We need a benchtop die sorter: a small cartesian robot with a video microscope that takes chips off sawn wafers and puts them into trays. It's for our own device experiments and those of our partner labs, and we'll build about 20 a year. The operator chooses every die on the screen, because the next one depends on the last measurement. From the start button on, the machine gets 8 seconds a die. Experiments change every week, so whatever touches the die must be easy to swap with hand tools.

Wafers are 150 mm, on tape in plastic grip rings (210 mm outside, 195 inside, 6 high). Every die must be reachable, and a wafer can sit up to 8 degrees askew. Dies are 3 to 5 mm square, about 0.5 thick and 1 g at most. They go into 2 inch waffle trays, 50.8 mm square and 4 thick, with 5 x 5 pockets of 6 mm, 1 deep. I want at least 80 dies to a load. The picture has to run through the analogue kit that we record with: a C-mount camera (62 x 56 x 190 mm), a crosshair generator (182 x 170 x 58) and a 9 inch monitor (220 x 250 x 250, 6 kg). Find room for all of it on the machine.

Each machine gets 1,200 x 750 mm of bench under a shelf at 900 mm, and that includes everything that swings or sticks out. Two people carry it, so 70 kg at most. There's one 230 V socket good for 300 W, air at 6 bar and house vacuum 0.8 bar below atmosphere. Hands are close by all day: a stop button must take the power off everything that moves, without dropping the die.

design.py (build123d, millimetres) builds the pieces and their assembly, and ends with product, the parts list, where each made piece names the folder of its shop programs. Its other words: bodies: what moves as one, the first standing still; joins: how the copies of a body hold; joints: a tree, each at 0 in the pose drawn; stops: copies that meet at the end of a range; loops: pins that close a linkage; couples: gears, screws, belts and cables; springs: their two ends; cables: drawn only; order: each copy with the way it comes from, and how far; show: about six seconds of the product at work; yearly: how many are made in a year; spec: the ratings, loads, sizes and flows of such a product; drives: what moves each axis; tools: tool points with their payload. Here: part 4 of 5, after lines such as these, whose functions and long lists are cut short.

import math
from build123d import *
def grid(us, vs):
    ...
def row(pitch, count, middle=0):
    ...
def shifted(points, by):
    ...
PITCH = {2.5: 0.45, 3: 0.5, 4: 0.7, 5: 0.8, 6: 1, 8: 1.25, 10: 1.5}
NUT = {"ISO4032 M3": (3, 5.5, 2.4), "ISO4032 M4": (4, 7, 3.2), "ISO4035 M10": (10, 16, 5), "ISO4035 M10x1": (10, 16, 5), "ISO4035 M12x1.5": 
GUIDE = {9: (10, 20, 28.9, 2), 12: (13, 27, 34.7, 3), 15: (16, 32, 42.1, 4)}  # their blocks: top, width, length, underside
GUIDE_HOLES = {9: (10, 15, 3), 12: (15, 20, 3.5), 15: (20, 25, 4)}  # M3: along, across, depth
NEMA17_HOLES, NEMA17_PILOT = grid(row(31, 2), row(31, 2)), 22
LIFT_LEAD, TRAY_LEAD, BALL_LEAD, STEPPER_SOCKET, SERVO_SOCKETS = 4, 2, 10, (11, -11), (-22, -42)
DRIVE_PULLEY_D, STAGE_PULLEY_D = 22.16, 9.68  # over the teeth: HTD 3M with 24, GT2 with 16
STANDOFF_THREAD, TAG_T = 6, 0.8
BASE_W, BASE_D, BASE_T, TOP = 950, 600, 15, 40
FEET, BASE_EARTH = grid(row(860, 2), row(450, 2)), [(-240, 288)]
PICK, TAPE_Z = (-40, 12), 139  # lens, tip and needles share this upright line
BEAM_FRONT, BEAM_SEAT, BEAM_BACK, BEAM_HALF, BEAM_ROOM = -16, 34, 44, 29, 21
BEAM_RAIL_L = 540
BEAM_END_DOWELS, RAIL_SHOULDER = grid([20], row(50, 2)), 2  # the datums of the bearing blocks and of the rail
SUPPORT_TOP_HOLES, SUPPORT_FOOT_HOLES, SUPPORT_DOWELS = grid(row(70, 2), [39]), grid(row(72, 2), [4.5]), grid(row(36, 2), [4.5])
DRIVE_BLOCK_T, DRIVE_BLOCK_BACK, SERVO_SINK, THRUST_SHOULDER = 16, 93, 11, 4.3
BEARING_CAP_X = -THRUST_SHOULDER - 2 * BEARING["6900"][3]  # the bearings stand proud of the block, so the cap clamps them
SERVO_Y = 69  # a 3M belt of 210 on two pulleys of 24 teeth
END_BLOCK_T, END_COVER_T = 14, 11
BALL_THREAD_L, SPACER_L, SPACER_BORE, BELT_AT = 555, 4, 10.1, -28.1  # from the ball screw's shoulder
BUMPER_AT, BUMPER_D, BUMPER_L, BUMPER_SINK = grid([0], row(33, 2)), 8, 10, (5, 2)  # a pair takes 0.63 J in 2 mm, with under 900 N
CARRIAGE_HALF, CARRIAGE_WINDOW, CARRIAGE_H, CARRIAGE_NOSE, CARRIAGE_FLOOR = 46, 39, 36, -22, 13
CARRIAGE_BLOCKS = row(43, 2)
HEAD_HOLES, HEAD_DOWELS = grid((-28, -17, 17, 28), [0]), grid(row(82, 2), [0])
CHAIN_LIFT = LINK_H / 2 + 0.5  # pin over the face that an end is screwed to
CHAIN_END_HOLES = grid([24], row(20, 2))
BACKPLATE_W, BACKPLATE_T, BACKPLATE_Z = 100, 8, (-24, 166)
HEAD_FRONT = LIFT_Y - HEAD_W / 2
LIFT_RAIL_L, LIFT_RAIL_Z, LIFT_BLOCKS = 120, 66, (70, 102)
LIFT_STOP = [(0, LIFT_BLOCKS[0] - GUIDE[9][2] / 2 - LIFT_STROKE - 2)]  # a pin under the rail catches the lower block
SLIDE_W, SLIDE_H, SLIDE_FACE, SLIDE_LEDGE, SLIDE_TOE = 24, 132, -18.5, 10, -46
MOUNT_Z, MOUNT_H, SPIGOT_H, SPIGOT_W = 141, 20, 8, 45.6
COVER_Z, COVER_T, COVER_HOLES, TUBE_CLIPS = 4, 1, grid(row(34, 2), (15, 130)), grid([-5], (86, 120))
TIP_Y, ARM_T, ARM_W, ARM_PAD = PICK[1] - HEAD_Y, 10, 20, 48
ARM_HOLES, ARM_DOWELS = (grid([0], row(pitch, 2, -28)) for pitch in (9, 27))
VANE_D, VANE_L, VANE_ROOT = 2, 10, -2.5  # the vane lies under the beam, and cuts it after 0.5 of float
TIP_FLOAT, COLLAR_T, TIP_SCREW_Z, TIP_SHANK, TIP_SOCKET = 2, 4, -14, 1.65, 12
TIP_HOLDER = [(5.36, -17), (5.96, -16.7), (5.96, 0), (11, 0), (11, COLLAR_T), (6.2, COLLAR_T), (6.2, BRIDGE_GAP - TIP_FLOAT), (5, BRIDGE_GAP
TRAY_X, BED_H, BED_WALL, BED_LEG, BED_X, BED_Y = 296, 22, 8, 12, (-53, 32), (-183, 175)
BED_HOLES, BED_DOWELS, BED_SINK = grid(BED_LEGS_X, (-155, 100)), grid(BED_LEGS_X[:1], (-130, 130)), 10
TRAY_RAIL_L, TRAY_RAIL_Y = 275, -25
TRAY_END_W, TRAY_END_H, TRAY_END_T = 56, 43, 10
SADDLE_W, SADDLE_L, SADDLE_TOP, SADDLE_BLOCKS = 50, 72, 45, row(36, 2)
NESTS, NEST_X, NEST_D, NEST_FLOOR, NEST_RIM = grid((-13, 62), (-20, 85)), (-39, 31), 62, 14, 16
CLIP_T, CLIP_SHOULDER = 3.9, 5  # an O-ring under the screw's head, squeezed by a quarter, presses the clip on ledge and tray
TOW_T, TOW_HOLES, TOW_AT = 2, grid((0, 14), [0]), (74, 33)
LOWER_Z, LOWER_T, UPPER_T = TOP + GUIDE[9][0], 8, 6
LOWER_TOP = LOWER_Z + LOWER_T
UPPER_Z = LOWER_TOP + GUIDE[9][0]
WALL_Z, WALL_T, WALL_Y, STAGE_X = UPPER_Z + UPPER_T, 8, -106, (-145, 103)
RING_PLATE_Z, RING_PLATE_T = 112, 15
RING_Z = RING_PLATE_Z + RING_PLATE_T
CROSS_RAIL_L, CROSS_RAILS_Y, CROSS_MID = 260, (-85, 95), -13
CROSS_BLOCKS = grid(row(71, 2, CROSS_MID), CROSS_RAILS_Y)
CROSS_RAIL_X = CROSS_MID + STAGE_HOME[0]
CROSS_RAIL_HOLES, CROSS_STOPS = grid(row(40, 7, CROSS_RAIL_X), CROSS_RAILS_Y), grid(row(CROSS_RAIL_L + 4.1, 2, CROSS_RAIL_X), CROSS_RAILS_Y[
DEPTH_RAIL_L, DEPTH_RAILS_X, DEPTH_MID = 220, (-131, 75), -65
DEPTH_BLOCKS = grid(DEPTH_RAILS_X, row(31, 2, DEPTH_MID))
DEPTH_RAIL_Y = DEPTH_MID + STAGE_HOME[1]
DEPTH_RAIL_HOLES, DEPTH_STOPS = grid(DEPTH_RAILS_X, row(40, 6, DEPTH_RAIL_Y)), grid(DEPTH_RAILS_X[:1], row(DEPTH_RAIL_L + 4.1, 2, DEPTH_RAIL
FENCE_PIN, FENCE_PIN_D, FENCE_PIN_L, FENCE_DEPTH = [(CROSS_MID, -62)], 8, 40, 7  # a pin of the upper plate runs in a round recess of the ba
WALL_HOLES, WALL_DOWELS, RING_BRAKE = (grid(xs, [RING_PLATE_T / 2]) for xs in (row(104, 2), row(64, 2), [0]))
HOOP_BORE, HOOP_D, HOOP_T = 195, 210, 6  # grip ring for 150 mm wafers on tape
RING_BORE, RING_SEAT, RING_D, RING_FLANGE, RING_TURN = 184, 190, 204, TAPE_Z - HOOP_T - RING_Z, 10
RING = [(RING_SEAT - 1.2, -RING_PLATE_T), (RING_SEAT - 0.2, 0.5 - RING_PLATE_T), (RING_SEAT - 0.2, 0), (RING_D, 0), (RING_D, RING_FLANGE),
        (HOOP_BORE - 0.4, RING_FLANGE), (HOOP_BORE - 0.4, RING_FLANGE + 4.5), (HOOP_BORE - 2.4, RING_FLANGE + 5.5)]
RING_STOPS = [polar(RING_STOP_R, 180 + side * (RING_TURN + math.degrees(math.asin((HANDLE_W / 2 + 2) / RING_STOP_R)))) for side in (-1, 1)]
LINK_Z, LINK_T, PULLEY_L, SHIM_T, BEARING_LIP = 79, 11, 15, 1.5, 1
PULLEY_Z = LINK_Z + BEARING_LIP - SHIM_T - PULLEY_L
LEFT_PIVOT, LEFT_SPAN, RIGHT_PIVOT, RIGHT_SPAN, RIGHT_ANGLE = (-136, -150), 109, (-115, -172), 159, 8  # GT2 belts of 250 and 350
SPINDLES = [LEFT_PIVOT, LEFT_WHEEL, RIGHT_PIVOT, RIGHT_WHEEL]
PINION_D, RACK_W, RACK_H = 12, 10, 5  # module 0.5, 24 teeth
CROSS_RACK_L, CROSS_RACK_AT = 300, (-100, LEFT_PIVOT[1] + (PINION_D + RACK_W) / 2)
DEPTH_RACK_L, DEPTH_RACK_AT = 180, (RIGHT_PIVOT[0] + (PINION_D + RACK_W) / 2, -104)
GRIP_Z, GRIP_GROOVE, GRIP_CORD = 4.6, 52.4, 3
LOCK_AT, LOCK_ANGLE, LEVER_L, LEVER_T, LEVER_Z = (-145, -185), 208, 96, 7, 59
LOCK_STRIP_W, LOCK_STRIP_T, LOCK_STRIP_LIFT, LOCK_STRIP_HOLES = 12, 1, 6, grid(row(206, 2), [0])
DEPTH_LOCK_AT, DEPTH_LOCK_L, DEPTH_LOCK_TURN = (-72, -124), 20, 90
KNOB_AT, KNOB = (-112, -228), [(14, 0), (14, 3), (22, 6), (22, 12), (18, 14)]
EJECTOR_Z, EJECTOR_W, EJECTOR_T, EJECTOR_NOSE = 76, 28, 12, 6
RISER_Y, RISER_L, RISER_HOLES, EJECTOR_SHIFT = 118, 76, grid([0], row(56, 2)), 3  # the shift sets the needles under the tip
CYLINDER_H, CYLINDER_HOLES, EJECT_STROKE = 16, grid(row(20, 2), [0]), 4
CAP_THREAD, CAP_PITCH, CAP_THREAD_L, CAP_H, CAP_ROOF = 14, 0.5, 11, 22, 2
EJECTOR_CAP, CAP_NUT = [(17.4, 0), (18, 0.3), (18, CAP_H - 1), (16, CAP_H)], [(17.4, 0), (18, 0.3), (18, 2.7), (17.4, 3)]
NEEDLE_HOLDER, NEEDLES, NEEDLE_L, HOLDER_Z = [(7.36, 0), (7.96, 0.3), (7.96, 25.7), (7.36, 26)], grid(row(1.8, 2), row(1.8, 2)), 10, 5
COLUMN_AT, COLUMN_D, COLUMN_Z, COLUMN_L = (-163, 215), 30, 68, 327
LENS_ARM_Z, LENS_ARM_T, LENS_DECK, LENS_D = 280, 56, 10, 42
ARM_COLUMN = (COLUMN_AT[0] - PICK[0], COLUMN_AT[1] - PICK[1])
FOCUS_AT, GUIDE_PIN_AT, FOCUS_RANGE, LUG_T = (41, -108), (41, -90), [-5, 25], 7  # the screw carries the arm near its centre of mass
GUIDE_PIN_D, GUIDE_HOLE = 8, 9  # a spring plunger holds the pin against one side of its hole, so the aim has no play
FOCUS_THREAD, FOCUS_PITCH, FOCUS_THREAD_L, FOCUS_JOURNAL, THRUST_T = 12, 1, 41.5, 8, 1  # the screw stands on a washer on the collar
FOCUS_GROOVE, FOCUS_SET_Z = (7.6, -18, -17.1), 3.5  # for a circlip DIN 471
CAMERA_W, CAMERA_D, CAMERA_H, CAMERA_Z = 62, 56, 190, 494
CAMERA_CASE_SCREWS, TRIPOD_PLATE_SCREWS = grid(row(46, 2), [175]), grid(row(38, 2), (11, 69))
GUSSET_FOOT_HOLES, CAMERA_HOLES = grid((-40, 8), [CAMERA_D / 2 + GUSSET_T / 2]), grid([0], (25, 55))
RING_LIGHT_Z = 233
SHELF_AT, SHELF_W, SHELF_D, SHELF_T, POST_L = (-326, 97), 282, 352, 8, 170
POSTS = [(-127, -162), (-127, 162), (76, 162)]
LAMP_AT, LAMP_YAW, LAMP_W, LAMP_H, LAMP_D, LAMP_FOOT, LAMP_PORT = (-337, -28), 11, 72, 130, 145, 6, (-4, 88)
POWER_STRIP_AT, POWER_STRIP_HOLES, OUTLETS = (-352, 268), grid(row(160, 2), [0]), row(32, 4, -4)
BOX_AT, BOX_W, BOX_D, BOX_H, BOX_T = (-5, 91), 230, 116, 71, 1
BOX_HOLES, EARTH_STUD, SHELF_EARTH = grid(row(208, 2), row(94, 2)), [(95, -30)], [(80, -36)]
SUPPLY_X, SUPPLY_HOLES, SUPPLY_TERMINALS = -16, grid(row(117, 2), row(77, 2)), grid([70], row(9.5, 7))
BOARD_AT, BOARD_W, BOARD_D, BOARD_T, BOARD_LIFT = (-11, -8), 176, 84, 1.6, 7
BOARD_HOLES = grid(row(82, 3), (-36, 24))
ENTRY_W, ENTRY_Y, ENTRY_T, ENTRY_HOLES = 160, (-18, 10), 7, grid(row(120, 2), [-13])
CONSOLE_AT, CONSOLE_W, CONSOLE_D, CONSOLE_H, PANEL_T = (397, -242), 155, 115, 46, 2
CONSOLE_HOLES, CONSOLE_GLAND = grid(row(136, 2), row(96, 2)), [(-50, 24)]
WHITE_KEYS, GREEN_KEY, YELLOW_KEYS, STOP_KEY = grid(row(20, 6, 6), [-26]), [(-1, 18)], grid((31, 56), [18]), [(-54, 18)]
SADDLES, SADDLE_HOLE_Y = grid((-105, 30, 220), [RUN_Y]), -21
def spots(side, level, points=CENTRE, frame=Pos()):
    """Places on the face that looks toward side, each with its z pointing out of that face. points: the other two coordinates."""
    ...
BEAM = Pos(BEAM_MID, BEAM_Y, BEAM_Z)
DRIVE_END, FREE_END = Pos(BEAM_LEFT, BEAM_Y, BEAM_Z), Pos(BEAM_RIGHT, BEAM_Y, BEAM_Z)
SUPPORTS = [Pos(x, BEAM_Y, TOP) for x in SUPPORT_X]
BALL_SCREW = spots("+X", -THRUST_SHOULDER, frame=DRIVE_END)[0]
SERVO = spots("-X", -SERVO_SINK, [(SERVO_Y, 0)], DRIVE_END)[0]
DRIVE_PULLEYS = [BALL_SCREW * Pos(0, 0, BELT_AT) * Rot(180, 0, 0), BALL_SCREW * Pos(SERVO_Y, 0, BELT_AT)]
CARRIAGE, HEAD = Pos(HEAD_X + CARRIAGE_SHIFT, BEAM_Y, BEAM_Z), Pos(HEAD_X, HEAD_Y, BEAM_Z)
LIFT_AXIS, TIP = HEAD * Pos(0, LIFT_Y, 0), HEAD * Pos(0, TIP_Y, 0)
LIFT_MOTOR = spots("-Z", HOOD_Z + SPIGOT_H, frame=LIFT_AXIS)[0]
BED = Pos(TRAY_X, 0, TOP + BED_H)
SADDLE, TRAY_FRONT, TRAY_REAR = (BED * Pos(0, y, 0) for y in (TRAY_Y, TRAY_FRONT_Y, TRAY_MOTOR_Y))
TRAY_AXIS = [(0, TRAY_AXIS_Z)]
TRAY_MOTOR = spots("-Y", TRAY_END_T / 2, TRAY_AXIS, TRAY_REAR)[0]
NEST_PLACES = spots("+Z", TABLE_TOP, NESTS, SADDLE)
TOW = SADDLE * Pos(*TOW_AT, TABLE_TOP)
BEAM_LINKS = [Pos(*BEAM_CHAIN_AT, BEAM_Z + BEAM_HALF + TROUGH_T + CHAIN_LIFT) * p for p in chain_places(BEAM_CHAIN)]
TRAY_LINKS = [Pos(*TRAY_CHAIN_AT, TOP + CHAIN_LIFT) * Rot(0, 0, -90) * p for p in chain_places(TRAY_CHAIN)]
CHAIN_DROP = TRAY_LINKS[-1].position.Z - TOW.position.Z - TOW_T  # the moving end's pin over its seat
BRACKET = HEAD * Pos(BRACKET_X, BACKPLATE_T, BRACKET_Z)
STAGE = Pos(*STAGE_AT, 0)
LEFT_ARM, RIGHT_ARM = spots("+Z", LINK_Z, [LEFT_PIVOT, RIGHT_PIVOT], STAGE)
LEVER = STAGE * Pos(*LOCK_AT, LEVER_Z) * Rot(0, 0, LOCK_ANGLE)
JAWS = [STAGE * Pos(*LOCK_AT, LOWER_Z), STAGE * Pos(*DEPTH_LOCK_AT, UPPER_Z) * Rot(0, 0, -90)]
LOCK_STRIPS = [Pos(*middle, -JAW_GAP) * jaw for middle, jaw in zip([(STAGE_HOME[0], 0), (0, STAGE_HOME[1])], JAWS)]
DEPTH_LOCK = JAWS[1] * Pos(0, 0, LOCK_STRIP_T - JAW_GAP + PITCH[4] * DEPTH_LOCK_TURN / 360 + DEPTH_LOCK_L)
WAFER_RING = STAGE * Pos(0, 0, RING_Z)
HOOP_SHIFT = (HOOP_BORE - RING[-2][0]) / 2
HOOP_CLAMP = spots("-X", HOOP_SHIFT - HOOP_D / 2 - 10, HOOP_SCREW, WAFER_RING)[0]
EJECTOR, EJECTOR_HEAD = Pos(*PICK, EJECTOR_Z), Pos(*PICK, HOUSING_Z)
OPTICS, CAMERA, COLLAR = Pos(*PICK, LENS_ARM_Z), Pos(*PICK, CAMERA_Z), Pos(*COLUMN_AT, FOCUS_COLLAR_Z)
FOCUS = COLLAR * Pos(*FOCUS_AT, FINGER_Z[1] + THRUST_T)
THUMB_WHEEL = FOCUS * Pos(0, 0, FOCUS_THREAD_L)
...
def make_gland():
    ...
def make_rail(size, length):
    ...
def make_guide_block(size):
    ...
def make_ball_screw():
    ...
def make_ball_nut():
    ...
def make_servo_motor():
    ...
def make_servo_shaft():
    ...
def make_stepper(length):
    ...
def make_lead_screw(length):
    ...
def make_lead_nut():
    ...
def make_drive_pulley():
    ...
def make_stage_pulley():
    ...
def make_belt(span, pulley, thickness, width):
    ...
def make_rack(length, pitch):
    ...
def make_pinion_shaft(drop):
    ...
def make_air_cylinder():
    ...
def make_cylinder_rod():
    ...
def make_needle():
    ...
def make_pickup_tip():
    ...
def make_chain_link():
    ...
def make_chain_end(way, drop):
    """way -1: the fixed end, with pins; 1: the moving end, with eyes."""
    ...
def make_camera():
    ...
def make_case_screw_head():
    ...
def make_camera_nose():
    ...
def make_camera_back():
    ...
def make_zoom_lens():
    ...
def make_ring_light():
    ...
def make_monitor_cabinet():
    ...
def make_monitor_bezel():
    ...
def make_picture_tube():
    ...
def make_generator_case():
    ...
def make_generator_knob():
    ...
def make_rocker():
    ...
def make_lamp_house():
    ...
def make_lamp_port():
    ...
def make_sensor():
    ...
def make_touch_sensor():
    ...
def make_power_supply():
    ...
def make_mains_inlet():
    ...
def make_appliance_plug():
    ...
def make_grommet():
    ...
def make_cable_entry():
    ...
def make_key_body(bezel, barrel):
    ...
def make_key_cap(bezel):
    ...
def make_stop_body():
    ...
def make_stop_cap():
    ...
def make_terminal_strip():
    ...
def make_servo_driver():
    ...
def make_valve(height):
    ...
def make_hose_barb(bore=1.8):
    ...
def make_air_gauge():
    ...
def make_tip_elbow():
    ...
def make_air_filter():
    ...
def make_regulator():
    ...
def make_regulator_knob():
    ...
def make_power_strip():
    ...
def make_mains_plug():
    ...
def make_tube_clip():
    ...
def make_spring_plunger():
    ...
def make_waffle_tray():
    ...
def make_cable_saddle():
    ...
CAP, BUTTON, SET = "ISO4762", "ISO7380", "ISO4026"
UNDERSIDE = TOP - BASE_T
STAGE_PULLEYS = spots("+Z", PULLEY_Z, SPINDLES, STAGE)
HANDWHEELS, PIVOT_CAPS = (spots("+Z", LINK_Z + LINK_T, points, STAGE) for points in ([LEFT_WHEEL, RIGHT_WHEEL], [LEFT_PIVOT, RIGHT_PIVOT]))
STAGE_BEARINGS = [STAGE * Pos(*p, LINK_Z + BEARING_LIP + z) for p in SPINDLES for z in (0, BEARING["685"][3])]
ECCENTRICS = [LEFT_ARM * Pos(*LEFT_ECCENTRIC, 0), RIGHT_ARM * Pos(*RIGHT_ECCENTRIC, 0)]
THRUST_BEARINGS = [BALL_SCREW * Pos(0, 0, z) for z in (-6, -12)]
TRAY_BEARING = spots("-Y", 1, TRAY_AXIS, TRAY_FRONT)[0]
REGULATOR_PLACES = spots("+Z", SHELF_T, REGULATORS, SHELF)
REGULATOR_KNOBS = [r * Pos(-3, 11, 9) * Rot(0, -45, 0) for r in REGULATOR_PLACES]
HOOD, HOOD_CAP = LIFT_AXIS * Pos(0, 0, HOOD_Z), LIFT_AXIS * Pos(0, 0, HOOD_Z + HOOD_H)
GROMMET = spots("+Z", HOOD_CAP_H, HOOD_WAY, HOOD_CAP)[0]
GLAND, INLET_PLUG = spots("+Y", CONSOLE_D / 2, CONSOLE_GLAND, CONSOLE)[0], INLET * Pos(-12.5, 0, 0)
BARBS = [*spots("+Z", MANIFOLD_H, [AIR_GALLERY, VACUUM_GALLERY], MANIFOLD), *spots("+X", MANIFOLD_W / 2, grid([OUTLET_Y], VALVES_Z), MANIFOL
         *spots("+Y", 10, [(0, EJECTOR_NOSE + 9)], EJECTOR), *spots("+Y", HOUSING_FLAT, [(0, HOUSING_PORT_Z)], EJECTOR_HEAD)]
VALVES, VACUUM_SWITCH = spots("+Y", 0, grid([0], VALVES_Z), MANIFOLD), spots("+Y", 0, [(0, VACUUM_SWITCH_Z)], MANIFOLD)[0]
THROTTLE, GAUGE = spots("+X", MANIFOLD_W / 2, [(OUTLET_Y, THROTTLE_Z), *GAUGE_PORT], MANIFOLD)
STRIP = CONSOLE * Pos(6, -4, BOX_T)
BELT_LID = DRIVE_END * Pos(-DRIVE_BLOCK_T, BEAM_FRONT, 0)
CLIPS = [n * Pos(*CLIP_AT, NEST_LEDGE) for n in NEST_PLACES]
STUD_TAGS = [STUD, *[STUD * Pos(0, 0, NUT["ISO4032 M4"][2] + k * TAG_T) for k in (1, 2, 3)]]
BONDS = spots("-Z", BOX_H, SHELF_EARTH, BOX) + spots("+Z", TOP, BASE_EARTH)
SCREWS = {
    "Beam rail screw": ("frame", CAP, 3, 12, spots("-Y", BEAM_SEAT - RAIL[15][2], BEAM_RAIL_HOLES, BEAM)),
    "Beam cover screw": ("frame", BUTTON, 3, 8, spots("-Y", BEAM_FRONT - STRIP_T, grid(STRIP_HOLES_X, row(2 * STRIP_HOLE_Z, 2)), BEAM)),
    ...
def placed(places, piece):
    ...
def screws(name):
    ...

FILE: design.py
def along_y(places):
    return [place * Rot(0, 0, 90) for place in places]


if __name__ == "__main__":
    assembly = Compound(children=[
        Pos(0, 0, TOP) * make_base_plate(),  # Base plate-1
        *placed(spots("+Z", 0, FEET), make_levelling_foot()),  # Levelling foot
        *placed(spots("-Z", UNDERSIDE, FEET), make_nut(*NUT["ISO4035 M10"])),  # Foot nut
        *placed(SUPPORTS, make_beam_support()),  # Beam support
        *placed([p for s in SUPPORTS for p in spots("+Z", -9, SUPPORT_DOWELS, s)] + spots("+Z", -BED_H - 9, BED_DOWELS, BED), make_dowel(6, 16)),  # Support dowel
        BEAM * make_beam(),  # Beam-1
        *placed(spots("-X", 6, BEAM_END_DOWELS, DRIVE_END) + spots("+X", -6, BEAM_END_DOWELS, FREE_END), make_dowel(4, 12)),  # Beam dowel
        *placed([BEAM * Pos(0, BEAM_FRONT, 0) * Rot(0, turn, 0) for turn in (0, 180)], make_beam_cover()),  # Beam cover
        spots("-Y", BEAM_SEAT, frame=BEAM)[0] * make_rail(15, BEAM_RAIL_L),  # Beam rail-1
        *placed(spots("-Y", BEAM_SEAT, grid(CARRIAGE_BLOCKS, [0]), CARRIAGE), make_guide_block(15)),  # Beam block
        DRIVE_END * make_drive_block(),  # Drive block-1
        spots("-X", BEARING_CAP_X, frame=DRIVE_END)[0] * make_bearing_cap(),  # Bearing cap-1
        DRIVE_END * Pos(-DRIVE_BLOCK_T, 0, 0) * make_belt_case(),  # Belt case-1
        BELT_LID * make_belt_lid(),  # Belt lid-1
        FREE_END * make_end_block(),  # End block-1
        FREE_END * Pos(END_BLOCK_T, 0, 0) * make_end_cover(),  # End cover-1
        *placed(spots("+X", -BUMPER_SINK[0], BUMPER_AT, DRIVE_END) + spots("-X", BUMPER_SINK[1], BUMPER_AT, FREE_END), make_bumper()),  # Bumper
        BALL_SCREW * make_ball_screw(),  # Ball screw-1
        spots("+X", CARRIAGE_HALF, frame=CARRIAGE)[0] * make_ball_nut(),  # Ball nut-1
        *placed(THRUST_BEARINGS, make_inner_ring("6900")),  # Thrust bearing inner
        *placed(THRUST_BEARINGS, make_outer_ring("6900")),  # Thrust bearing outer
        BALL_SCREW * Pos(0, 0, -12 - SPACER_L) * make_screw_spacer(),  # Screw spacer-1
        BALL_SCREW * Pos(0, 0, -17 - SPACER_L) * make_nut(*NUT["ISO4035 M10x1"]),  # Fine nut-1
        BALL_SCREW * Pos(0, 0, BALL_THREAD_L) * make_inner_ring("608"),  # Floating bearing inner-1
        BALL_SCREW * Pos(0, 0, BALL_THREAD_L) * make_outer_ring("608"),  # Floating bearing outer-1
        *placed([BALL_SCREW * Pos(0, 0, BALL_THREAD_L + 7.05), FOCUS * Pos(0, 0, FOCUS_GROOVE[1] + 0.05)], make_circlip()),  # Circlip
        SERVO * make_servo_motor(),  # Servo motor-1
        SERVO * make_servo_shaft(),  # Servo shaft-1
        SERVO * Pos(0, 0, DRIVE_BLOCK_T - SERVO_SINK) * make_nut_plate(),  # Nut plate-1
        *placed(DRIVE_PULLEYS, make_drive_pulley()),  # Drive pulley
        BALL_SCREW * Pos(0, 0, BELT_AT) * make_belt(SERVO_Y, DRIVE_PULLEY_D, 1.2, 9),  # Drive belt-1
        *placed(SENSORS, make_sensor()),  # Sensor
        CARRIAGE * make_carriage(),  # Carriage-1
        *placed(spots("+Y", CARRIAGE_NOSE - 6, HEAD_DOWELS, CARRIAGE), make_dowel(4, 12)),  # Head dowel
        BEAM * Pos(0, 0, BEAM_HALF) * make_chain_trough(),  # Chain trough-1
        BRACKET * make_chain_bracket(),  # Chain bracket-1
        *placed([BEAM_LINKS[0], TRAY_LINKS[0]], make_chain_end(-1, CHAIN_LIFT)),  # Chain anchor
        *placed(BEAM_LINKS[:-1] + TRAY_LINKS[:-1], make_chain_link()),  # Chain link
        *placed([BEAM_LINKS[-1], TRAY_LINKS[-1]], make_chain_end(1, CHAIN_DROP)),  # Chain end
        HEAD * make_backplate(),  # Backplate-1
        HEAD * Pos(0, BACKPLATE_T, 0) * make_sensor_flag(),  # Sensor flag-1
        *placed(along_y(spots("-Y", 0, [(0, LIFT_RAIL_Z)], HEAD)), make_rail(9, LIFT_RAIL_L)),  # Lift rail
        *placed(along_y(spots("-Y", 0, grid([0], LIFT_BLOCKS), HEAD)), make_guide_block(9)),  # Lift block
        HEAD * make_lift_slide(),  # Lift slide-1
        *placed(spots("+Z", -6, ARM_DOWELS, HEAD), make_dowel(4, 12)),  # Arm dowel
        spots("-Y", 7, LIFT_STOP, HEAD)[0] * make_dowel(4, 16),  # Lift stop-1
        LIFT_AXIS * Pos(0, 0, MOUNT_Z) * make_motor_mount(),  # Motor mount-1
        LIFT_MOTOR * make_stepper(34),  # Lift motor-1
        LIFT_MOTOR * make_lead_screw(100),  # Lift lead screw-1
        LIFT_AXIS * Pos(0, 0, SLIDE_H) * make_lead_nut(),  # Lift nut-1
        HOOD * make_motor_hood(),  # Motor hood-1
        HOOD_CAP * make_hood_cap(),  # Hood cap-1

        GROMMET * make_grommet(),  # Grommet-1
        *placed(spots("-Y", 0, COVER_HOLES, HEAD), make_standoff(50)),  # Head standoff
        HEAD * Pos(0, HEAD_FRONT, 0) * make_head_cover(),  # Head cover-1
        *placed(spots("-Y", HEAD_FRONT, TUBE_CLIPS, HEAD), make_tube_clip()),  # Tube clip
        TIP * make_pickup_arm(),  # Pickup arm-1
        TIP * Pos(0, 0, -ARM_T) * make_sleeve(6, 9.03, ARM_T),  # Tip bush-1
        TIP * make_tip_bridge(),  # Tip bridge-1
        TIP * make_tip_holder(),  # Tip holder-1
        spots("-X", VANE_ROOT, [(0, COLLAR_T / 2)], TIP)[0] * make_sleeve(1.2, VANE_D + 0.03, VANE_L),  # Vane pin-1
        FORK * make_touch_sensor(),  # Touch sensor-1
        TIP * Pos(0, 0, COLLAR_T) * make_tip_spring(),  # Tip spring-1
        TIP * Pos(0, 0, TIP_HOLDER[0][1]) * make_pickup_tip(),  # Pickup tip-1
        TIP * Pos(0, 0, TIP_HOLDER[-1][1]) * make_tip_elbow(),  # Tip elbow-1
        BED * make_tray_bed(),  # Tray bed-1
        *placed(along_y([BED * Pos(0, TRAY_RAIL_Y, 0)]), make_rail(12, TRAY_RAIL_L)),  # Tray rail
        *placed(along_y(spots("+Z", 0, grid([0], SADDLE_BLOCKS), SADDLE)), make_guide_block(12)),  # Tray block
        TRAY_FRONT * make_tray_end_block(),  # Tray end block-1
        TRAY_FRONT * Pos(0, -TRAY_END_T / 2, 0) * make_tray_end_cap(),  # Tray end cap-1
        TRAY_BEARING * make_inner_ring("688"),  # Tray bearing inner-1
        TRAY_BEARING * make_outer_ring("688"),  # Tray bearing outer-1
        TRAY_REAR * make_tray_motor_plate(),  # Tray motor plate-1
        TRAY_MOTOR * make_stepper(48),  # Tray motor-1
        TRAY_MOTOR * make_lead_screw(300),  # Tray lead screw-1
        spots("+Y", SADDLE_L / 2, TRAY_AXIS, SADDLE)[0] * make_lead_nut(),  # Tray nut-1
        SADDLE * make_tray_saddle(),  # Tray saddle-1
        SADDLE * Pos(0, 0, SADDLE_TOP) * make_tray_table(),  # Tray table-1
        *placed(NEST_PLACES, make_tray_nest()),  # Tray nest
        *placed([n * Pos(0, 0, NEST_FLOOR) for n in NEST_PLACES], make_waffle_tray()),  # Waffle tray
        *placed(CLIPS, make_tray_clip()),  # Tray clip
        *placed([p * Pos(0, 0, (CLIP_T + CLIP_SHOULDER) / 2) for p in CLIPS], make_o_ring(4, 1.5)),  # Clip ring
        *placed(CLIPS, make_shoulder_screw()),  # Clip screw
        TOW * make_tow_plate(),  # Tow plate-1
        *placed(spots("+Z", CHAIN_DROP + TOW_T, CHAIN_END_HOLES, TRAY_LINKS[-1]), make_nut(*NUT["ISO4032 M3"])),  # Tow nut
        *placed(spots("+Z", TOP, grid([CROSS_RAIL_X], CROSS_RAILS_Y), STAGE), make_rail(9, CROSS_RAIL_L)),  # Cross rail
        *placed(spots("+Z", TOP, CROSS_BLOCKS, STAGE), make_guide_block(9)),  # Cross block
        STAGE * Pos(0, 0, LOWER_Z) * make_lower_plate(),  # Lower plate-1
        *placed(along_y(spots("+Z", LOWER_TOP, grid(DEPTH_RAILS_X, [DEPTH_RAIL_Y]), STAGE)), make_rail(9, DEPTH_RAIL_L)),  # Depth rail
        *placed(along_y(spots("+Z", LOWER_TOP, DEPTH_BLOCKS, STAGE)), make_guide_block(9)),  # Depth block
        *placed(spots("+Z", TOP - 7, CROSS_STOPS, STAGE) + spots("+Z", LOWER_TOP - 7, DEPTH_STOPS, STAGE) + spots("+Z", RING_Z - 7, RING_STOPS, STAGE), make_dowel(4, 16)),  # Stop pin
        *placed(JAWS, make_lock_jaw()),  # Lock jaw
        *placed(LOCK_STRIPS, make_lock_strip()),  # Lock strip
        *placed([p for s in LOCK_STRIPS for p in spots("-Z", 0, LOCK_STRIP_HOLES, s)], make_sleeve(3.2, 6, LOCK_STRIP_LIFT)),  # Strip spacer
        DEPTH_LOCK * make_thumb_screw(4, DEPTH_LOCK_L),  # Depth lock screw-1
        spots("-Z", WALL_Z, FENCE_PIN, STAGE)[0] * make_dowel(FENCE_PIN_D, FENCE_PIN_L),  # Fence pin-1
        STAGE * Pos(0, 0, UPPER_Z) * make_upper_plate(),  # Upper plate-1
        STAGE * Pos(0, WALL_Y, WALL_Z) * make_stage_wall(),  # Stage wall-1
        *placed(spots("+Y", WALL_Y + 1, shifted(WALL_DOWELS, (0, RING_PLATE_Z)), STAGE), make_dowel(4, 12)),  # Wall dowel
        STAGE * Pos(0, 0, RING_PLATE_Z) * make_ring_plate(),  # Ring plate-1
        WAFER_RING * make_stage_ring(),  # Stage ring-1
        WAFER_RING * make_ring_handle(),  # Ring handle-1
        WAFER_RING * Pos(HOOP_SHIFT, 0, RING_FLANGE) * make_sleeve(HOOP_BORE, HOOP_D, HOOP_T),  # Wafer hoop-1
        HOOP_CLAMP * make_thumb_screw(3, 10),  # Hoop screw-1
        *placed(spots("-Y", -RING[1][0] / 2, shifted(RING_BRAKE, (0, RING_PLATE_Z)), STAGE) + [AIM_PLUNGER], make_spring_plunger()),  # Spring plunger
        STAGE * Pos(*CROSS_RACK_AT, TOP) * make_rack(CROSS_RACK_L, 135),  # Cross rack-1
        STAGE * Pos(*DEPTH_RACK_AT, LOWER_TOP) * Rot(0, 0, 90) * make_rack(DEPTH_RACK_L, 75),  # Depth rack-1
        STAGE_PULLEYS[0] * make_pinion_shaft(PULLEY_Z - TOP - 0.5),  # Left pinion-1
        STAGE_PULLEYS[2] * make_pinion_shaft(RACK_H),  # Right pinion-1
        LEFT_ARM * make_left_post(),  # Left post-1
        LEFT_ARM * make_left_arm(),  # Left arm-1
        RIGHT_ARM * make_right_packer(),  # Right packer-1
        RIGHT_ARM * make_right_arm(),  # Right arm-1
        *placed(ECCENTRICS, make_eccentric_bush()),  # Eccentric bush
        *placed(STAGE_BEARINGS, make_inner_ring("685")),  # Pivot bearing inner
        *placed(STAGE_BEARINGS, make_outer_ring("685")),  # Pivot bearing outer
        *placed(spots("+Z", PULLEY_Z + PULLEY_L, SPINDLES, STAGE), make_sleeve(5.05, 7, SHIM_T)),  # Shim
        *placed(STAGE_PULLEYS, make_stage_pulley()),  # Stage pulley
        STAGE_PULLEYS[1] * Pos(0, 0, 10.5) * make_belt(LEFT_SPAN, STAGE_PULLEY_D, 0.65, 6),  # Left belt-1
        STAGE_PULLEYS[2] * Pos(0, 0, 10.5) * Rot(0, 0, RIGHT_ANGLE) * make_belt(RIGHT_SPAN, STAGE_PULLEY_D, 0.65, 6),  # Right belt-1
        *placed(STAGE_PULLEYS[1::2], make_wheel_spindle()),  # Wheel spindle
        *placed(HANDWHEELS, make_drag_ring()),  # Drag ring
        *placed(HANDWHEELS, make_handwheel()),  # Handwheel
        *placed([p * Pos(0, 0, GRIP_Z) for p in HANDWHEELS], make_o_ring(52, GRIP_CORD)),  # Grip ring
        *placed(PIVOT_CAPS, make_pivot_cap()),  # Pivot cap
        LEVER * make_lock_screw(),  # Lock screw-1
        LEVER * make_lock_lever(),  # Lock lever-1
        LEVER * Pos(LEVER_L - 4, 0, 0) * make_dowel(4, 12),  # Finger pin-1
        STAGE * Pos(*KNOB_AT, LOWER_TOP) * make_stage_knob(),  # Stage knob-1
        Pos(PICK[0], PICK[1] + RISER_Y, TOP) * make_ejector_riser(),  # Ejector riser-1
        EJECTOR * make_ejector_arm(),  # Ejector arm-1
        EJECTOR * Pos(0, 0, EJECTOR_NOSE) * make_air_cylinder(),  # Air cylinder-1
        EJECTOR * Pos(0, 0, EJECTOR_NOSE) * make_cylinder_rod(),  # Cylinder rod-1
        EJECTOR_HEAD * Pos(0, 0, 0.65) * make_o_ring(4, 1),  # Rod seal-1
        EJECTOR_HEAD * make_ejector_housing(),  # Ejector housing-1
        EJECTOR_HEAD * Pos(0, 0, HOLDER_Z) * make_needle_holder(),  # Needle holder-1
        *placed(spots("+Z", TAPE_Z + 1 - EJECT_STROKE - NEEDLE_L, shifted(NEEDLES, PICK)), make_needle()),  # Needle
        Pos(*PICK, TAPE_Z - CAP_H - CAP_NUT[-1][1]) * make_cap_nut(),  # Cap nut-1
        Pos(*PICK, TAPE_Z - CAP_H) * make_ejector_cap(),  # Ejector cap-1
        Pos(*COLUMN_AT, TOP) * make_column_foot(),  # Column foot-1
        Pos(*COLUMN_AT, COLUMN_Z) * make_column(),  # Column-1
        COLLAR * make_focus_collar(),  # Focus collar-1
        OPTICS * make_lens_arm(),  # Lens arm-1
        *placed(spots("-Z", 0, [ARM_COLUMN], OPTICS) + spots("+Z", LENS_ARM_T, [ARM_COLUMN], OPTICS), make_column_bush()),  # Column bush
        spots("-Z", LENS_ARM_T, shifted([GUIDE_PIN_AT], ARM_COLUMN), OPTICS)[0] * make_dowel(GUIDE_PIN_D, 55),  # Guide pin-1
        FOCUS * Pos(0, 0, -THRUST_T) * make_sleeve(FOCUS_JOURNAL + 0.1, 15, THRUST_T),  # Thrust washer-1
        FOCUS * make_focus_screw(),  # Focus screw-1
        THUMB_WHEEL * make_focus_wheel(),  # Focus wheel-1
        OPTICS * Pos(0, CAMERA_D / 2, LENS_ARM_T) * make_camera_bracket(),  # Camera bracket-1
        CAMERA * make_camera(),  # Camera-1
        CAMERA * make_camera_nose(),  # Camera nose-1
        *placed(spots("-Y", -CAMERA_D / 2, CAMERA_CASE_SCREWS, CAMERA) + spots("-Y", -CAMERA_D / 2 - 3, TRIPOD_PLATE_SCREWS, CAMERA), make_case_screw_head()),  # Camera case screw
        CAMERA * Pos(0, 0, CAMERA_H - 5) * make_camera_back(),  # Camera back-1
        CAMERA * make_zoom_lens(),  # Zoom lens-1
        Pos(*PICK, RING_LIGHT_Z) * make_ring_light(),  # Ring light-1
        *placed(spots("+Z", -POST_L, POSTS, SHELF), make_shelf_post()),  # Shelf post
        SHELF * make_shelf(),  # Shelf-1
        MONITOR * make_monitor_cabinet(),  # Monitor cabinet-1
        MONITOR * make_monitor_bezel(),  # Monitor bezel-1
        MONITOR * make_picture_tube(),  # Picture tube-1
        GENERATOR * make_generator_case(),  # Generator case-1
        *placed(spots("-Y", 5, grid(row(17, 5, -16), [26]), GENERATOR), make_generator_knob()),  # Generator knob
        *placed(spots("-Y", 5, grid(row(100, 2, -16), [22]), GENERATOR), make_dowel(8, 7)),  # Generator button
        *placed(spots("-Y", 5, [(70, 26)], GENERATOR), make_rocker()),  # Generator rocker
        LAMP * make_lamp_house(),  # Lamp house-1
        spots("-Y", 2, [LAMP_PORT], LAMP)[0] * Rot(0, 0, 45) * make_lamp_port(),  # Lamp port-1
        *placed(spots("-Y", 2, [(19, 44)], LAMP), make_stop_cap()),  # Lamp dimmer
        *placed(spots("-Y", 2, [(1, 44)], LAMP), make_dowel(7, 4)),  # Lamp button
        *placed(along_y(spots("-Y", 2, [(-18, 44)], LAMP)), make_rocker()),  # Lamp rocker
        REGULATOR_PLACES[0] * make_regulator(),  # Regulator-1
        REGULATOR_KNOBS[0] * make_regulator_knob(),  # Regulator knob-1
        REGULATOR_PLACES[1] * make_regulator(),  # Vacuum regulator-1
        REGULATOR_KNOBS[1] * make_regulator_knob(),  # Vacuum knob-1
        SUPPLY * make_power_supply(),  # Power supply-1
        *placed(spots("-Z", BOX_H, BOX_HOLES, BOX), make_standoff(BOX_H - BOX_T)),  # Box standoff
        BOX * make_control_box(),  # Control box-1
        *placed(spots("+Z", 0, shifted(BOARD_HOLES, BOARD_AT), BOX), make_sleeve(3, 4.2, BOX_T + BOARD_LIFT)),  # Board standoff
        BOARD * make_controller_board(),  # Controller board-1
        INLET * make_mains_inlet(),  # Mains inlet-1
        INLET_PLUG * make_appliance_plug(),  # Appliance plug-1
        *placed(STUD_TAGS + BONDS, make_sleeve(4.3, 8, TAG_T)),  # Earth tag
        *placed([p * Pos(0, 0, TAG_T) for p in STUD_TAGS[::3]], make_nut(*NUT["ISO4032 M4"])),  # Earth nut
        ENTRY * make_cable_entry(),  # Cable entry-1
        *placed(spots("-Z", -BOX_T, ENTRY_HOLES, ENTRY), make_nut(*NUT["ISO4032 M3"])),  # Entry nut
        POWER_STRIP * make_power_strip(),  # Power strip-1
        *placed(spots("+Z", 28, grid(OUTLETS, [0]), POWER_STRIP), make_mains_plug()),  # Mains plug
        DRIVER * make_servo_driver(),  # Servo driver-1
        MANIFOLD * make_valve_manifold(),  # Valve manifold-1
        *placed(VALVES[::2], make_valve(10)),  # Ejector valve
        *placed(VALVES[1::2], make_valve(10)),  # Tip valve
        VACUUM_SWITCH * make_valve(24),  # Vacuum switch-1
        *placed(BARBS, make_hose_barb()),  # Hose barb
        THROTTLE * make_hose_barb(0.15),  # Puff throttle-1
        GAUGE * make_air_gauge(),  # Air gauge-1
        FILTER * make_air_filter(),  # Air filter-1
        FILTER * Pos(0, 0, -66) * make_sleeve(23, 30, 6),  # Bowl ring-1
        *placed(spots("+Z", TOP, SADDLES), make_cable_saddle()),  # Cable saddle
        CONSOLE * make_console_box(),  # Console box-1
        *placed(spots("+Z", BOX_T, CONSOLE_HOLES, CONSOLE), make_standoff(CONSOLE_H - BOX_T)),  # Console standoff
        GLAND * make_gland(),  # Gland-1
        GLAND * Pos(0, 0, -BOX_T - 6) * make_nut(*NUT["ISO4035 M12x1.5"]),  # Gland nut-1
        STRIP * make_terminal_strip(),  # Terminal strip-1
        PANEL * make_console_panel(),  # Console panel-1
        *placed(spots("+Z", 0, WHITE_KEYS, PANEL), make_key_body(14, 12)),  # Small key
        *placed(spots("+Z", 6, WHITE_KEYS, PANEL), make_key_cap(14)),  # White cap
        *placed(spots("-Z", -PANEL_T, WHITE_KEYS, PANEL), make_nut(12, 14, 2)),  # Small key nut
        *placed(spots("+Z", 0, GREEN_KEY + YELLOW_KEYS, PANEL), make_key_body(18, 16)),  # Large key
        *placed(spots("+Z", 6, GREEN_KEY, PANEL), make_key_cap(18)),  # Green cap
        *placed(spots("+Z", 6, YELLOW_KEYS, PANEL), make_key_cap(18)),  # Yellow cap
        *placed(spots("+Z", 0, STOP_KEY, PANEL), make_stop_body()),  # Stop button
        *placed(spots("+Z", 4, STOP_KEY, PANEL), make_stop_cap()),  # Stop cap
        *placed(spots("-Z", -PANEL_T, GREEN_KEY + YELLOW_KEYS + STOP_KEY, PANEL), make_nut(16, 19, 3)),  # Large key nut
        *screws("Beam rail screw"),  # Beam rail screw
        *screws("Beam cover screw"),  # Beam cover screw
        *screws("Beam foot screw"),  # Beam foot screw
        *screws("Support screw"),  # Support screw
        *screws("Drive block screw"),  # Drive block screw
        *screws("Bearing cap screw"),  # Bearing cap screw
        *screws("Servo screw"),  # Servo screw
        *screws("Belt case screw"),  # Belt case screw
        *screws("Belt lid screw"),  # Belt lid screw
        *screws("End cover screw"),  # End cover screw
        *screws("Oil plug"),  # Oil plug
        *screws("Screw pulley set screw"),  # Screw pulley set screw
        *screws("Servo pulley set screw"),  # Servo pulley set screw
        *screws("Beam sensor screw"),  # Beam sensor screw
        *screws("Filter screw"),  # Filter screw
        *screws("Trough screw"),  # Trough screw
        *screws("Anchor screw"),  # Anchor screw
        *screws("Carriage screw"),  # Carriage screw
        *screws("Ball nut screw"),  # Ball nut screw
        *screws("Backplate screw"),  # Backplate screw
        *screws("Flag screw"),  # Flag screw
        *screws("Bracket screw"),  # Bracket screw
        *screws("Head chain screw"),  # Head chain screw
        *screws("Lift rail screw"),  # Lift rail screw
        *screws("Lift sensor screw"),  # Lift sensor screw
        *screws("Mount screw"),  # Mount screw
        *screws("Lift motor screw"),  # Lift motor screw
        *screws("Hood screw"),  # Hood screw
        *screws("Head cover screw"),  # Head cover screw
        *screws("Slide screw"),  # Slide screw
        *screws("Lift nut screw"),  # Lift nut screw
        *screws("Pickup arm screw"),  # Pickup arm screw
        *screws("Bridge screw"),  # Bridge screw
        *screws("Touch sensor screw"),  # Touch sensor screw
        *screws("Tip set screw"),  # Tip set screw
        *screws("Bed screw"),  # Bed screw
        *screws("Tray rail screw"),  # Tray rail screw
        *screws("Tray end screw"),  # Tray end screw
        *screws("Tray cap screw"),  # Tray cap screw
        *screws("Tray motor screw"),  # Tray motor screw
        *screws("Tray sensor screw"),  # Tray sensor screw
        *screws("Saddle screw"),  # Saddle screw
        *screws("Tray nut screw"),  # Tray nut screw
        *screws("Table screw"),  # Table screw
        *screws("Nest screw"),  # Nest screw
        *screws("Tow screw"),  # Tow screw
        *screws("Table chain screw"),  # Table chain screw
        *screws("Cross rail screw"),  # Cross rail screw
        *screws("Cross rack screw"),  # Cross rack screw
        *screws("Cross strip screw"),  # Cross strip screw
        *screws("Lower plate screw"),  # Lower plate screw
        *screws("Cross jaw screw"),  # Cross jaw screw
        *screws("Depth rail screw"),  # Depth rail screw
        *screws("Depth rack screw"),  # Depth rack screw
        *screws("Depth strip screw"),  # Depth strip screw
        *screws("Left arm screw"),  # Left arm screw
        *screws("Left tension screw"),  # Left tension screw
        *screws("Knob screw"),  # Knob screw
        *screws("Lever set screw"),  # Lever set screw
        *screws("Upper plate screw"),  # Upper plate screw
        *screws("Depth jaw screw"),  # Depth jaw screw
        *screws("Wall foot screw"),  # Wall foot screw
        *screws("Wall screw"),  # Wall screw
        *screws("Handle screw"),  # Handle screw
        *screws("Right arm screw"),  # Right arm screw
        *screws("Right tension screw"),  # Right tension screw
        *screws("Left pinion set screw"),  # Left pinion set screw
        *screws("Right pinion set screw"),  # Right pinion set screw
        *screws("Left wheel set screw"),  # Left wheel set screw
        *screws("Right wheel set screw"),  # Right wheel set screw
        *screws("Left pivot screw"),  # Left pivot screw
        *screws("Right pivot screw"),  # Right pivot screw
        *screws("Ejector screw"),  # Ejector screw
        *screws("Riser screw"),  # Riser screw
        *screws("Column screw"),  # Column screw
        *screws("Column foot screw"),  # Column foot screw
        *screws("Collar screw"),  # Collar screw
        *screws("Keeper screw"),  # Keeper screw
        *screws("Focus set screw"),  # Focus set screw
        *screws("Lens clamp screw"),  # Lens clamp screw
        *screws("Camera bracket screw"),  # Camera bracket screw
        *screws("Camera screw"),  # Camera screw
        *screws("Ring light set screw"),  # Ring light set screw
        *screws("Post screw"),  # Post screw
        *screws("Shelf screw"),  # Shelf screw
        *screws("Supply screw"),  # Supply screw
        *screws("Regulator screw"),  # Regulator screw
        *screws("Board screw"),  # Board screw
        *screws("Entry screw"),  # Entry screw
        *screws("Earth screw"),  # Earth screw
        *screws("Bonding screw"),  # Bonding screw
        *screws("Control box screw"),  # Control box screw
        *screws("Panel screw"),  # Panel screw
        *screws("Valve screw"),  # Valve screw
        *screws("Gallery plug"),  # Gallery plug
        *screws("Manifold screw"),  # Manifold screw
        *screws("Service screw"),  # Service screw
    ])


# ==== Pieces

def copies(name, count=None, first=1):
    return [f"{name}-{first + k}" for k in range(count or len(SCREWS[name][-1]))]


def made(material, finish, *names):
    return {name: {"folder": name.lower().replace(" ", "_"), "material": material, "finish": finish} for name in names}


def bought(what, material, finish, grams, threads=()):
    return {"bought": what, "material": material, "finish": finish, "grams": grams, **({"threads": list(threads)} if threads else {})}


def thread(places, d, length, pitch=None, male=False):
    """Threads that run from each place into its face."""
    return [{"male": male, "d": d, "pitch": pitch or PITCH[d], "from": xyz(p), "to": xyz(p, 0, 0, -length)} for p in places]


def xyz(frame, x=0, y=0, z=0):
    return [round(v, 3) for v in (frame * Pos(x, y, z)).position]


def guide_set(name, size, length):
    what, (along, across, deep) = f"profile rail and carriage miniature {size}, standard, {length} long, two carriages", GUIDE_HOLES[size]
    per_mm, grams = {9: (0.38, 16), 12: (0.65, 34), 15: (1.06, 59)}[size]
    return {f"{name} rail": bought(what, "bearing steel", "ground steel", round(per_mm * length)),
            f"{name} block": bought(what, "bearing steel", "ground steel", grams, thread(spots("+Z", GUIDE[size][0], grid(row(along, 2), row(across, 2))), 3, deep))}


def stepper_set(name, body, lead, length, grams):
    what = f"NEMA 17 x {body} stepper motor with rear socket, 1.2 A, and lead screw Tr8 x {lead} x {length}"
    return {f"{name} motor": bought(what, "laminated steel", "black paint", grams, thread(spots("+Z", 0, NEMA17_HOLES), 3, 4.5)),
            f"{name} lead screw": bought(what, "stainless steel 304", "rolled steel", round(0.35 * length)),
            f"{name} nut": bought(what, "brass", "brass", 12)}


def standoff(length):
    return bought(f"nickel-plated hexagon standoff M3 x {length}, male and female", "brass", "nickel", round(0.22 * length),
                  thread(spots("+Z", 0), 3, STANDOFF_THREAD, male=True) + thread(spots("+Z", length), 3, STANDOFF_THREAD))


def hard_pin(length):
    return bought(f"dowel pin ISO 8734, hardened, 4 x {length}", "hardened steel, 60 HRC", "ground steel", round(0.098 * length, 1))


ALUMINIUM, ANODISED, ORANGE, CREAM = "aluminium 6061-T6", "anodised aluminium", "#f23a08 paint", "#dcdac6 paint"
BALL_SET, SERVO_UNIT = "ball screw and nut 12 x 10, thread 555 long", "servo motor 24 V 100 W, 40 mm flange, 0.32 N m, with encoder"
CYLINDER_UNIT, CHAIN_UNIT = "compact air cylinder 10 x 4, non-rotating, spring return, throttled", "energy chain 20 x 26, pitch 20, with its ends"
CAMERA_UNIT, MONITOR_UNIT = "CCD video camera, C-mount, 12 V 4 W", "9 inch CRT video monitor 230 V 30 W"
GENERATOR_UNIT, LAMP_UNIT = "video crosshair generator with camera supply, 230 V 10 W", "halogen fibre light source 230 V 50 W"
SMALL_KEY, LARGE_KEY, STOP_UNIT = "push button switch 12 mm, momentary, 2 A", "push button switch 16 mm, momentary, 3 A", "emergency stop button 16 mm, twist release, 2 NC"
CROSS_SET, DEPTH_SET = (f"rack and pinion set, module 0.5, 24 teeth, {length} long" for length in (CROSS_RACK_L, DEPTH_RACK_L))
STRIP_UNIT, REGULATOR_UNIT = "mains socket outlet, four ways with plugs, detachable cord, 230 V 10 A, fused", "miniature pressure regulator valve, relieving, 0.5 to 7 bar, 4 mm ports"
VACUUM_UNIT, FILTER_UNIT = "miniature vacuum regulator valve, -0.1 to -0.9 bar, 4 mm ports", "inlet filter unit for air and vacuum, 10 bar"

PIECES = {
    **made(ALUMINIUM, "brushed aluminium", "Base plate"),
    **made(ALUMINIUM, ANODISED, "Shelf", "Beam support", "Drive block", "Bearing cap", "Belt case", "End block", "End cover", "Carriage", "Backplate", "Lift slide",
           "Motor mount", "Hood cap", "Pickup arm", "Tip bridge", "Tray end block", "Tray end cap", "Tray motor plate", "Tray saddle", "Tray table", "Tray nest",
           "Lower plate", "Upper plate", "Stage wall", "Ring plate", "Stage ring", "Left post", "Right packer", "Handwheel", "Ejector riser", "Ejector arm",
           "Column foot", "Focus collar", "Lens arm", "Focus wheel", "Camera bracket", "Valve manifold", "Beam", "Tray bed", "Ring handle", "Lock jaw", "Eccentric bush"),
    **made(ALUMINIUM, ORANGE, "Left arm", "Right arm", "Lock lever", "Stage knob"),
    **made("aluminium 6063-T6", ANODISED, "Chain bracket"),
    **made("aluminium 6063-T6", "#c4c5b4 paint", "Motor hood"),
    **made("aluminium 5052-H32", ANODISED, "Beam cover", "Belt lid", "Chain trough", "Head cover"),
    **made("aluminium 5052-H32", CREAM, "Console panel"),
    **made("steel DC01", "#9b9d8a paint", "Console box"),
    **made("steel DC01", "black paint", "Control box"),
    **made("steel DC01", "zinc steel", "Sensor flag", "Tow plate", "Nut plate"),
    **made("stainless steel 303", "stainless steel", "Shelf post", "Column", "Screw spacer", "Tip holder", "Wheel spindle", "Pivot cap", "Ejector housing", "Focus screw"),
    **made("brass C360", "brass", "Needle holder", "Lock screw", "Cap nut"),
    **made("brass C360", "nickel", "Ejector cap"),
    **made("stainless steel 304", "stainless steel", "Tip spring", "Lock strip"),
    **made("acetal (POM)", "white plastic", "Tray clip"),
    **made("felt", "grey felt", "Drag ring"),
    **made("FR4", "green", "Controller board"),
    **{name: {"bought": f"{standard} M{m}x{length}", "finish": "stainless steel" if standard == BUTTON else "blackened steel"} for name, (_, standard, m, length, _) in SCREWS.items()},
    **{f"{name} bearing {ring}": {"bought": f"BEARING {size}"} for name, size in (("Thrust", 6900), ("Floating", 608), ("Tray", 688), ("Pivot", 685)) for ring in ("inner", "outer")},
    **{name: {"bought": what} for name, what in {
        "Foot nut": "ISO4035 M10", "Fine nut": "ISO4035 M10x1", "Gland nut": "ISO4035 M12x1.5", "Earth nut": "ISO4032 M4", "Tow nut": "ISO4032 M3", "Support dowel": "ISO2338 6x16",
        "Head dowel": "ISO2338 4x12", "Wall dowel": "ISO2338 4x12", "Finger pin": "ISO2338 4x12", "Clip ring": "ORING 4x1.5", "Entry nut": "ISO4032 M3",
        "Beam dowel": "ISO2338 4x12", "Arm dowel": "ISO2338 4x12", "Fence pin": "ISO2338 8x40",
        "Guide pin": "ISO2338 8x55", "Grip ring": "ORING 52x3", "Rod seal": "ORING 4x1", "Board standoff": "STANDOFF M3x8"}.items()},
    "Stop pin": hard_pin(16), "Lift stop": hard_pin(16),
    "Vane pin": bought("slotted spring pin ISO 8752 2 x 10, heavy duty", "spring steel", "blackened steel", 0.16),
    "Bumper": bought("urethane rubber buffer 8 x 10, 90 Shore A", "rubber", "black rubber", 0.6),
    "Depth lock screw": bought("knurled thumb screw M4 x 20, with collar, head 16 x 9.5", "stainless steel", "stainless steel", 9.5, thread(spots("+Z", 0), 4, DEPTH_LOCK_L, male=True)),
    "Hoop screw": bought("knurled thumb screw M3 x 10, with collar, head 12 x 7.5", "stainless steel", "stainless steel", 3.8, thread(spots("+Z", 0), 3, 10, male=True)),
    "Strip spacer": bought("round spacer M3 x 6, bore 3.2, outside 6, brass", "brass", "nickel", 1),
    "Column bush": bought("flanged composite bush 30 x 34 x 9, flange 42, PTFE-lined", "steel, PTFE-lined", "grey steel", 20),
    "Thrust washer": bought("thrust washer 8 x 15 x 1, PTFE-lined", "steel, PTFE-lined", "grey steel", 0.9),
    "Wafer hoop": {**bought("grip ring for 150 mm wafers, 210 x 195 x 6", "PC", "#c8c9bc plastic", 34), "prop": True},
    "Clip screw": bought("socket shoulder screw M3, shoulder 4 x 5", "alloy steel 12.9", "blackened steel", 1.6, thread(spots("+Z", -1.5), 3, 5.5, male=True)),

    "Gland": {"bought": "GLAND M12", "finish": "#e4e4de plastic"},
    **guide_set("Beam", 15, BEAM_RAIL_L), **guide_set("Lift", 9, LIFT_RAIL_L), **guide_set("Tray", 12, TRAY_RAIL_L),
    **guide_set("Cross", 9, CROSS_RAIL_L), **guide_set("Depth", 9, DEPTH_RAIL_L),
    **stepper_set("Lift", 34, LIFT_LEAD, 100, 214), **stepper_set("Tray", 48, TRAY_LEAD, 300, 340),
    "Head standoff": standoff(50), "Box standoff": standoff(BOX_H - BOX_T), "Console standoff": standoff(CONSOLE_H - BOX_T),
    "Levelling foot": bought("levelling foot, fixed base M10 x 23, base 40, 150 kg", "zinc steel", "black plastic", 40, thread(spots("+Z", 39), 10, 23, male=True)),
    "Ball screw": bought(BALL_SET, "bearing steel", "dark steel", 490, thread(spots("-Z", -22), 10, 8, 1, True)),
    "Ball nut": bought(BALL_SET, "bearing steel", "grey steel", 137),
    "Circlip": {**bought("circlip DIN 471 for a shaft of 8", "spring steel", "blackened steel", 0.2), "flexible": True},
    "Servo motor": bought(SERVO_UNIT, "laminated steel", "black paint", 490),
    "Servo shaft": bought(SERVO_UNIT, "steel", "bright steel", 36),
    "Drive pulley": bought("timing pulley HTD 3M, 24 teeth, bore 8, one set screw", "aluminium 6061", "aluminium", 14, thread(spots("+X", 8, [(0, 10)]), 4, 4)),
    "Stage pulley": bought("timing pulley GT2, 16 teeth, bore 5, one set screw", "aluminium 6061", "#303230 anodised aluminium", 3.3, thread(spots("+X", 6.5, [(0, 3)]), 3, 4)),
    "Drive belt": bought("timing belt round-tooth 3 mm, 9 wide, endless, 210 long, 70 teeth", "rubber CR", "black rubber", 5),
    "Left belt": bought("timing belt round-tooth 2 mm, 6 wide, endless, 250 long, 125 teeth", "rubber CR", "black rubber", 2),
    "Right belt": bought("timing belt round-tooth 2 mm, 6 wide, endless, 350 long, 175 teeth", "rubber CR", "black rubber", 3),
    "Cross rack": bought(CROSS_SET, "steel C45", "bright steel", 90), "Depth rack": bought(DEPTH_SET, "steel C45", "bright steel", 54),
    "Left pinion": bought(CROSS_SET, "steel C45", "bright steel", 15, thread(spots("+Z", 26.3), 3, 8)),
    "Right pinion": bought(DEPTH_SET, "steel C45", "bright steel", 8, thread(spots("+Z", 26.3), 3, 8)),
    "Shim": bought("shim ring 5 x 7 x 1.5, steel", "steel", "bright steel", 0.2),
    "Spring plunger": bought("spring plunger M6 x 12, acetal pin", "stainless steel", "stainless steel", 2, thread(spots("+Z", 14), 6, 12, male=True)),
    "Tip bush": bought("sintered bronze bush 6 x 9 x 10", "sintered bronze", "bronze", 2.4),
    "Pickup tip": bought("die pickup tip, 1.6 shank, 1.5 face", "tungsten carbide", "dark steel", 0.5),
    "Tip elbow": bought("hose barb elbow M3, hose 4 mm", "brass", "nickel", 2, thread(spots("+Z", 0), 3, 3, male=True)),
    "Hose barb": bought("short hose barb M5, hose 4 mm", "brass", "nickel", 2, thread(spots("+Z", 0), 5, 4, male=True)),
    "Puff throttle": bought("short hose barb M5, hose 4 mm, with 0.15 orifice", "brass", "nickel", 2, thread(spots("+Z", 0), 5, 4, male=True)),  # 1 l/min, a few mbar at the tip
    "Air gauge": bought("miniature pressure gauge 15 mm, 0 to 10 bar, back entry M5", "brass", "black plastic", 7, thread(spots("+Z", 0), 5, 4, male=True)),
    "Air cylinder": bought(CYLINDER_UNIT, "aluminium", "aluminium", 18, thread(spots("+Y", 10, [(0, 9)]), 5, 5)),
    "Cylinder rod": bought(CYLINDER_UNIT, "stainless steel", "stainless steel", 2, thread(spots("+Z", CYLINDER_H + HOLDER_Z + 5), 3, 5, male=True)),
    "Needle": bought("ejector needle 0.7 x 10", "tungsten carbide", "dark steel", 0.05),
    "Chain link": bought(CHAIN_UNIT, "PA6", "black plastic", 3), "Chain anchor": bought(CHAIN_UNIT, "PA6", "black plastic", 4), "Chain end": bought(CHAIN_UNIT, "PA6", "black plastic", 4),
    "Waffle tray": {**bought("waffle tray 2 inch, conductive", "PC", "black plastic", 10), "prop": True},
    "Camera": bought(CAMERA_UNIT, "aluminium", "#c2c3b2 paint", 600, thread(spots("+Y", CAMERA_D / 2, CAMERA_HOLES), 5, 8)),
    "Camera nose": bought(CAMERA_UNIT, "aluminium", "#26281f paint", 50, thread(spots("-Z", -8), 25.4, 5, 0.794)),
    "Camera back": bought(CAMERA_UNIT, "aluminium", "#55574c paint", 50), "Camera case screw": bought(CAMERA_UNIT, "steel", "grey steel", 0.15),
    "Zoom lens": bought("video zoom lens 0.7 to 4.5 x, C-mount, working distance 95", "aluminium", "black paint", 550, thread(spots("+Z", -4), 25.4, 4, 0.794, True)),
    "Ring light": bought("fibre optic ring guide, 42 bore", "aluminium", "black paint", 120, thread(spots("+Y", 30, [(0, 16)]), 4, 9)),
    "Monitor cabinet": bought(MONITOR_UNIT, "steel", "#b9b9b2 paint", 3200), "Monitor bezel": bought(MONITOR_UNIT, "ABS", "#161817 plastic", 400),
    "Picture tube": bought(MONITOR_UNIT, "glass", "#3b4644 plastic", 2000),
    "Generator case": bought(GENERATOR_UNIT, "steel", CREAM, 1100), "Generator knob": bought(GENERATOR_UNIT, "ABS", "#77786a plastic", 2),
    "Generator button": bought(GENERATOR_UNIT, "ABS", "black plastic", 1), "Generator rocker": bought(GENERATOR_UNIT, "PA6", "black plastic", 3),
    "Lamp house": bought(LAMP_UNIT, "steel", "#c6c7b4 paint", 1500), "Lamp port": bought(LAMP_UNIT, "aluminium", "black paint", 25),
    "Lamp dimmer": bought(LAMP_UNIT, "ABS", "#4a4c42 plastic", 4), "Lamp rocker": bought(LAMP_UNIT, "PA6", "black plastic", 3),
    "Lamp button": bought(LAMP_UNIT, "ABS", "black plastic", 0.2),
    "Sensor": bought("flat inductive proximity sensor 24 V, NPN, side-sensing, 4 mm", "PBT", "black plastic", 6),
    "Touch sensor": bought("miniature slot photo sensor 24 V, NPN, slot 6 mm, repeats to 0.03", "PBT", "black plastic", 3),
    "Power supply": bought("enclosed power supply 24 V 150 W, 6.5 A, 159 x 97 x 30", "aluminium", "aluminium", 480, thread(spots("-Z", 0, SUPPLY_HOLES), 3, 4)),
    "Mains inlet": bought("mains inlet C14 with two-pole switch and fuse T3.15 A, 250 V, snap-in", "PA6", "black plastic", 28),
    "Grommet": bought("slit rubber grommet 5.5 x 16 x 1", "rubber EPDM", "black rubber", 1.3),
    "Cable entry": bought("split cable entry frame with ten clamping grommets, strain relief", "PA6, rubber inserts", "black plastic", 30),
    "Appliance plug": bought("angled appliance plug C13, 250 V 10 A", "PVC", "black plastic", 25),
    "Earth tag": bought("ring terminal M4, bare", "copper", "tin", 0.25),  # drawn without its crimp barrel
    "Power strip": bought(STRIP_UNIT, "ABS V0", "black plastic", 220), "Mains plug": bought(STRIP_UNIT, "PVC", "black plastic", 25),
    "Servo driver": bought("servo driver 24 V 6 A, step and direction", "aluminium", "black paint", 300),
    "Ejector valve": bought("pneumatic solenoid valve 3/2, 10 mm, for air and vacuum, 24 V DC 1 W", "PBT", "black plastic", 15),  # vents when off
    "Tip valve": bought("pneumatic solenoid valve 2/2, 10 mm, for air and vacuum, 24 V DC 1 W", "PBT", "black plastic", 15),  # shut when off: puff and vacuum share one tube
    "Vacuum switch": bought("vacuum switch 24 V with display, for manifold mounting", "PBT", "black plastic", 30),
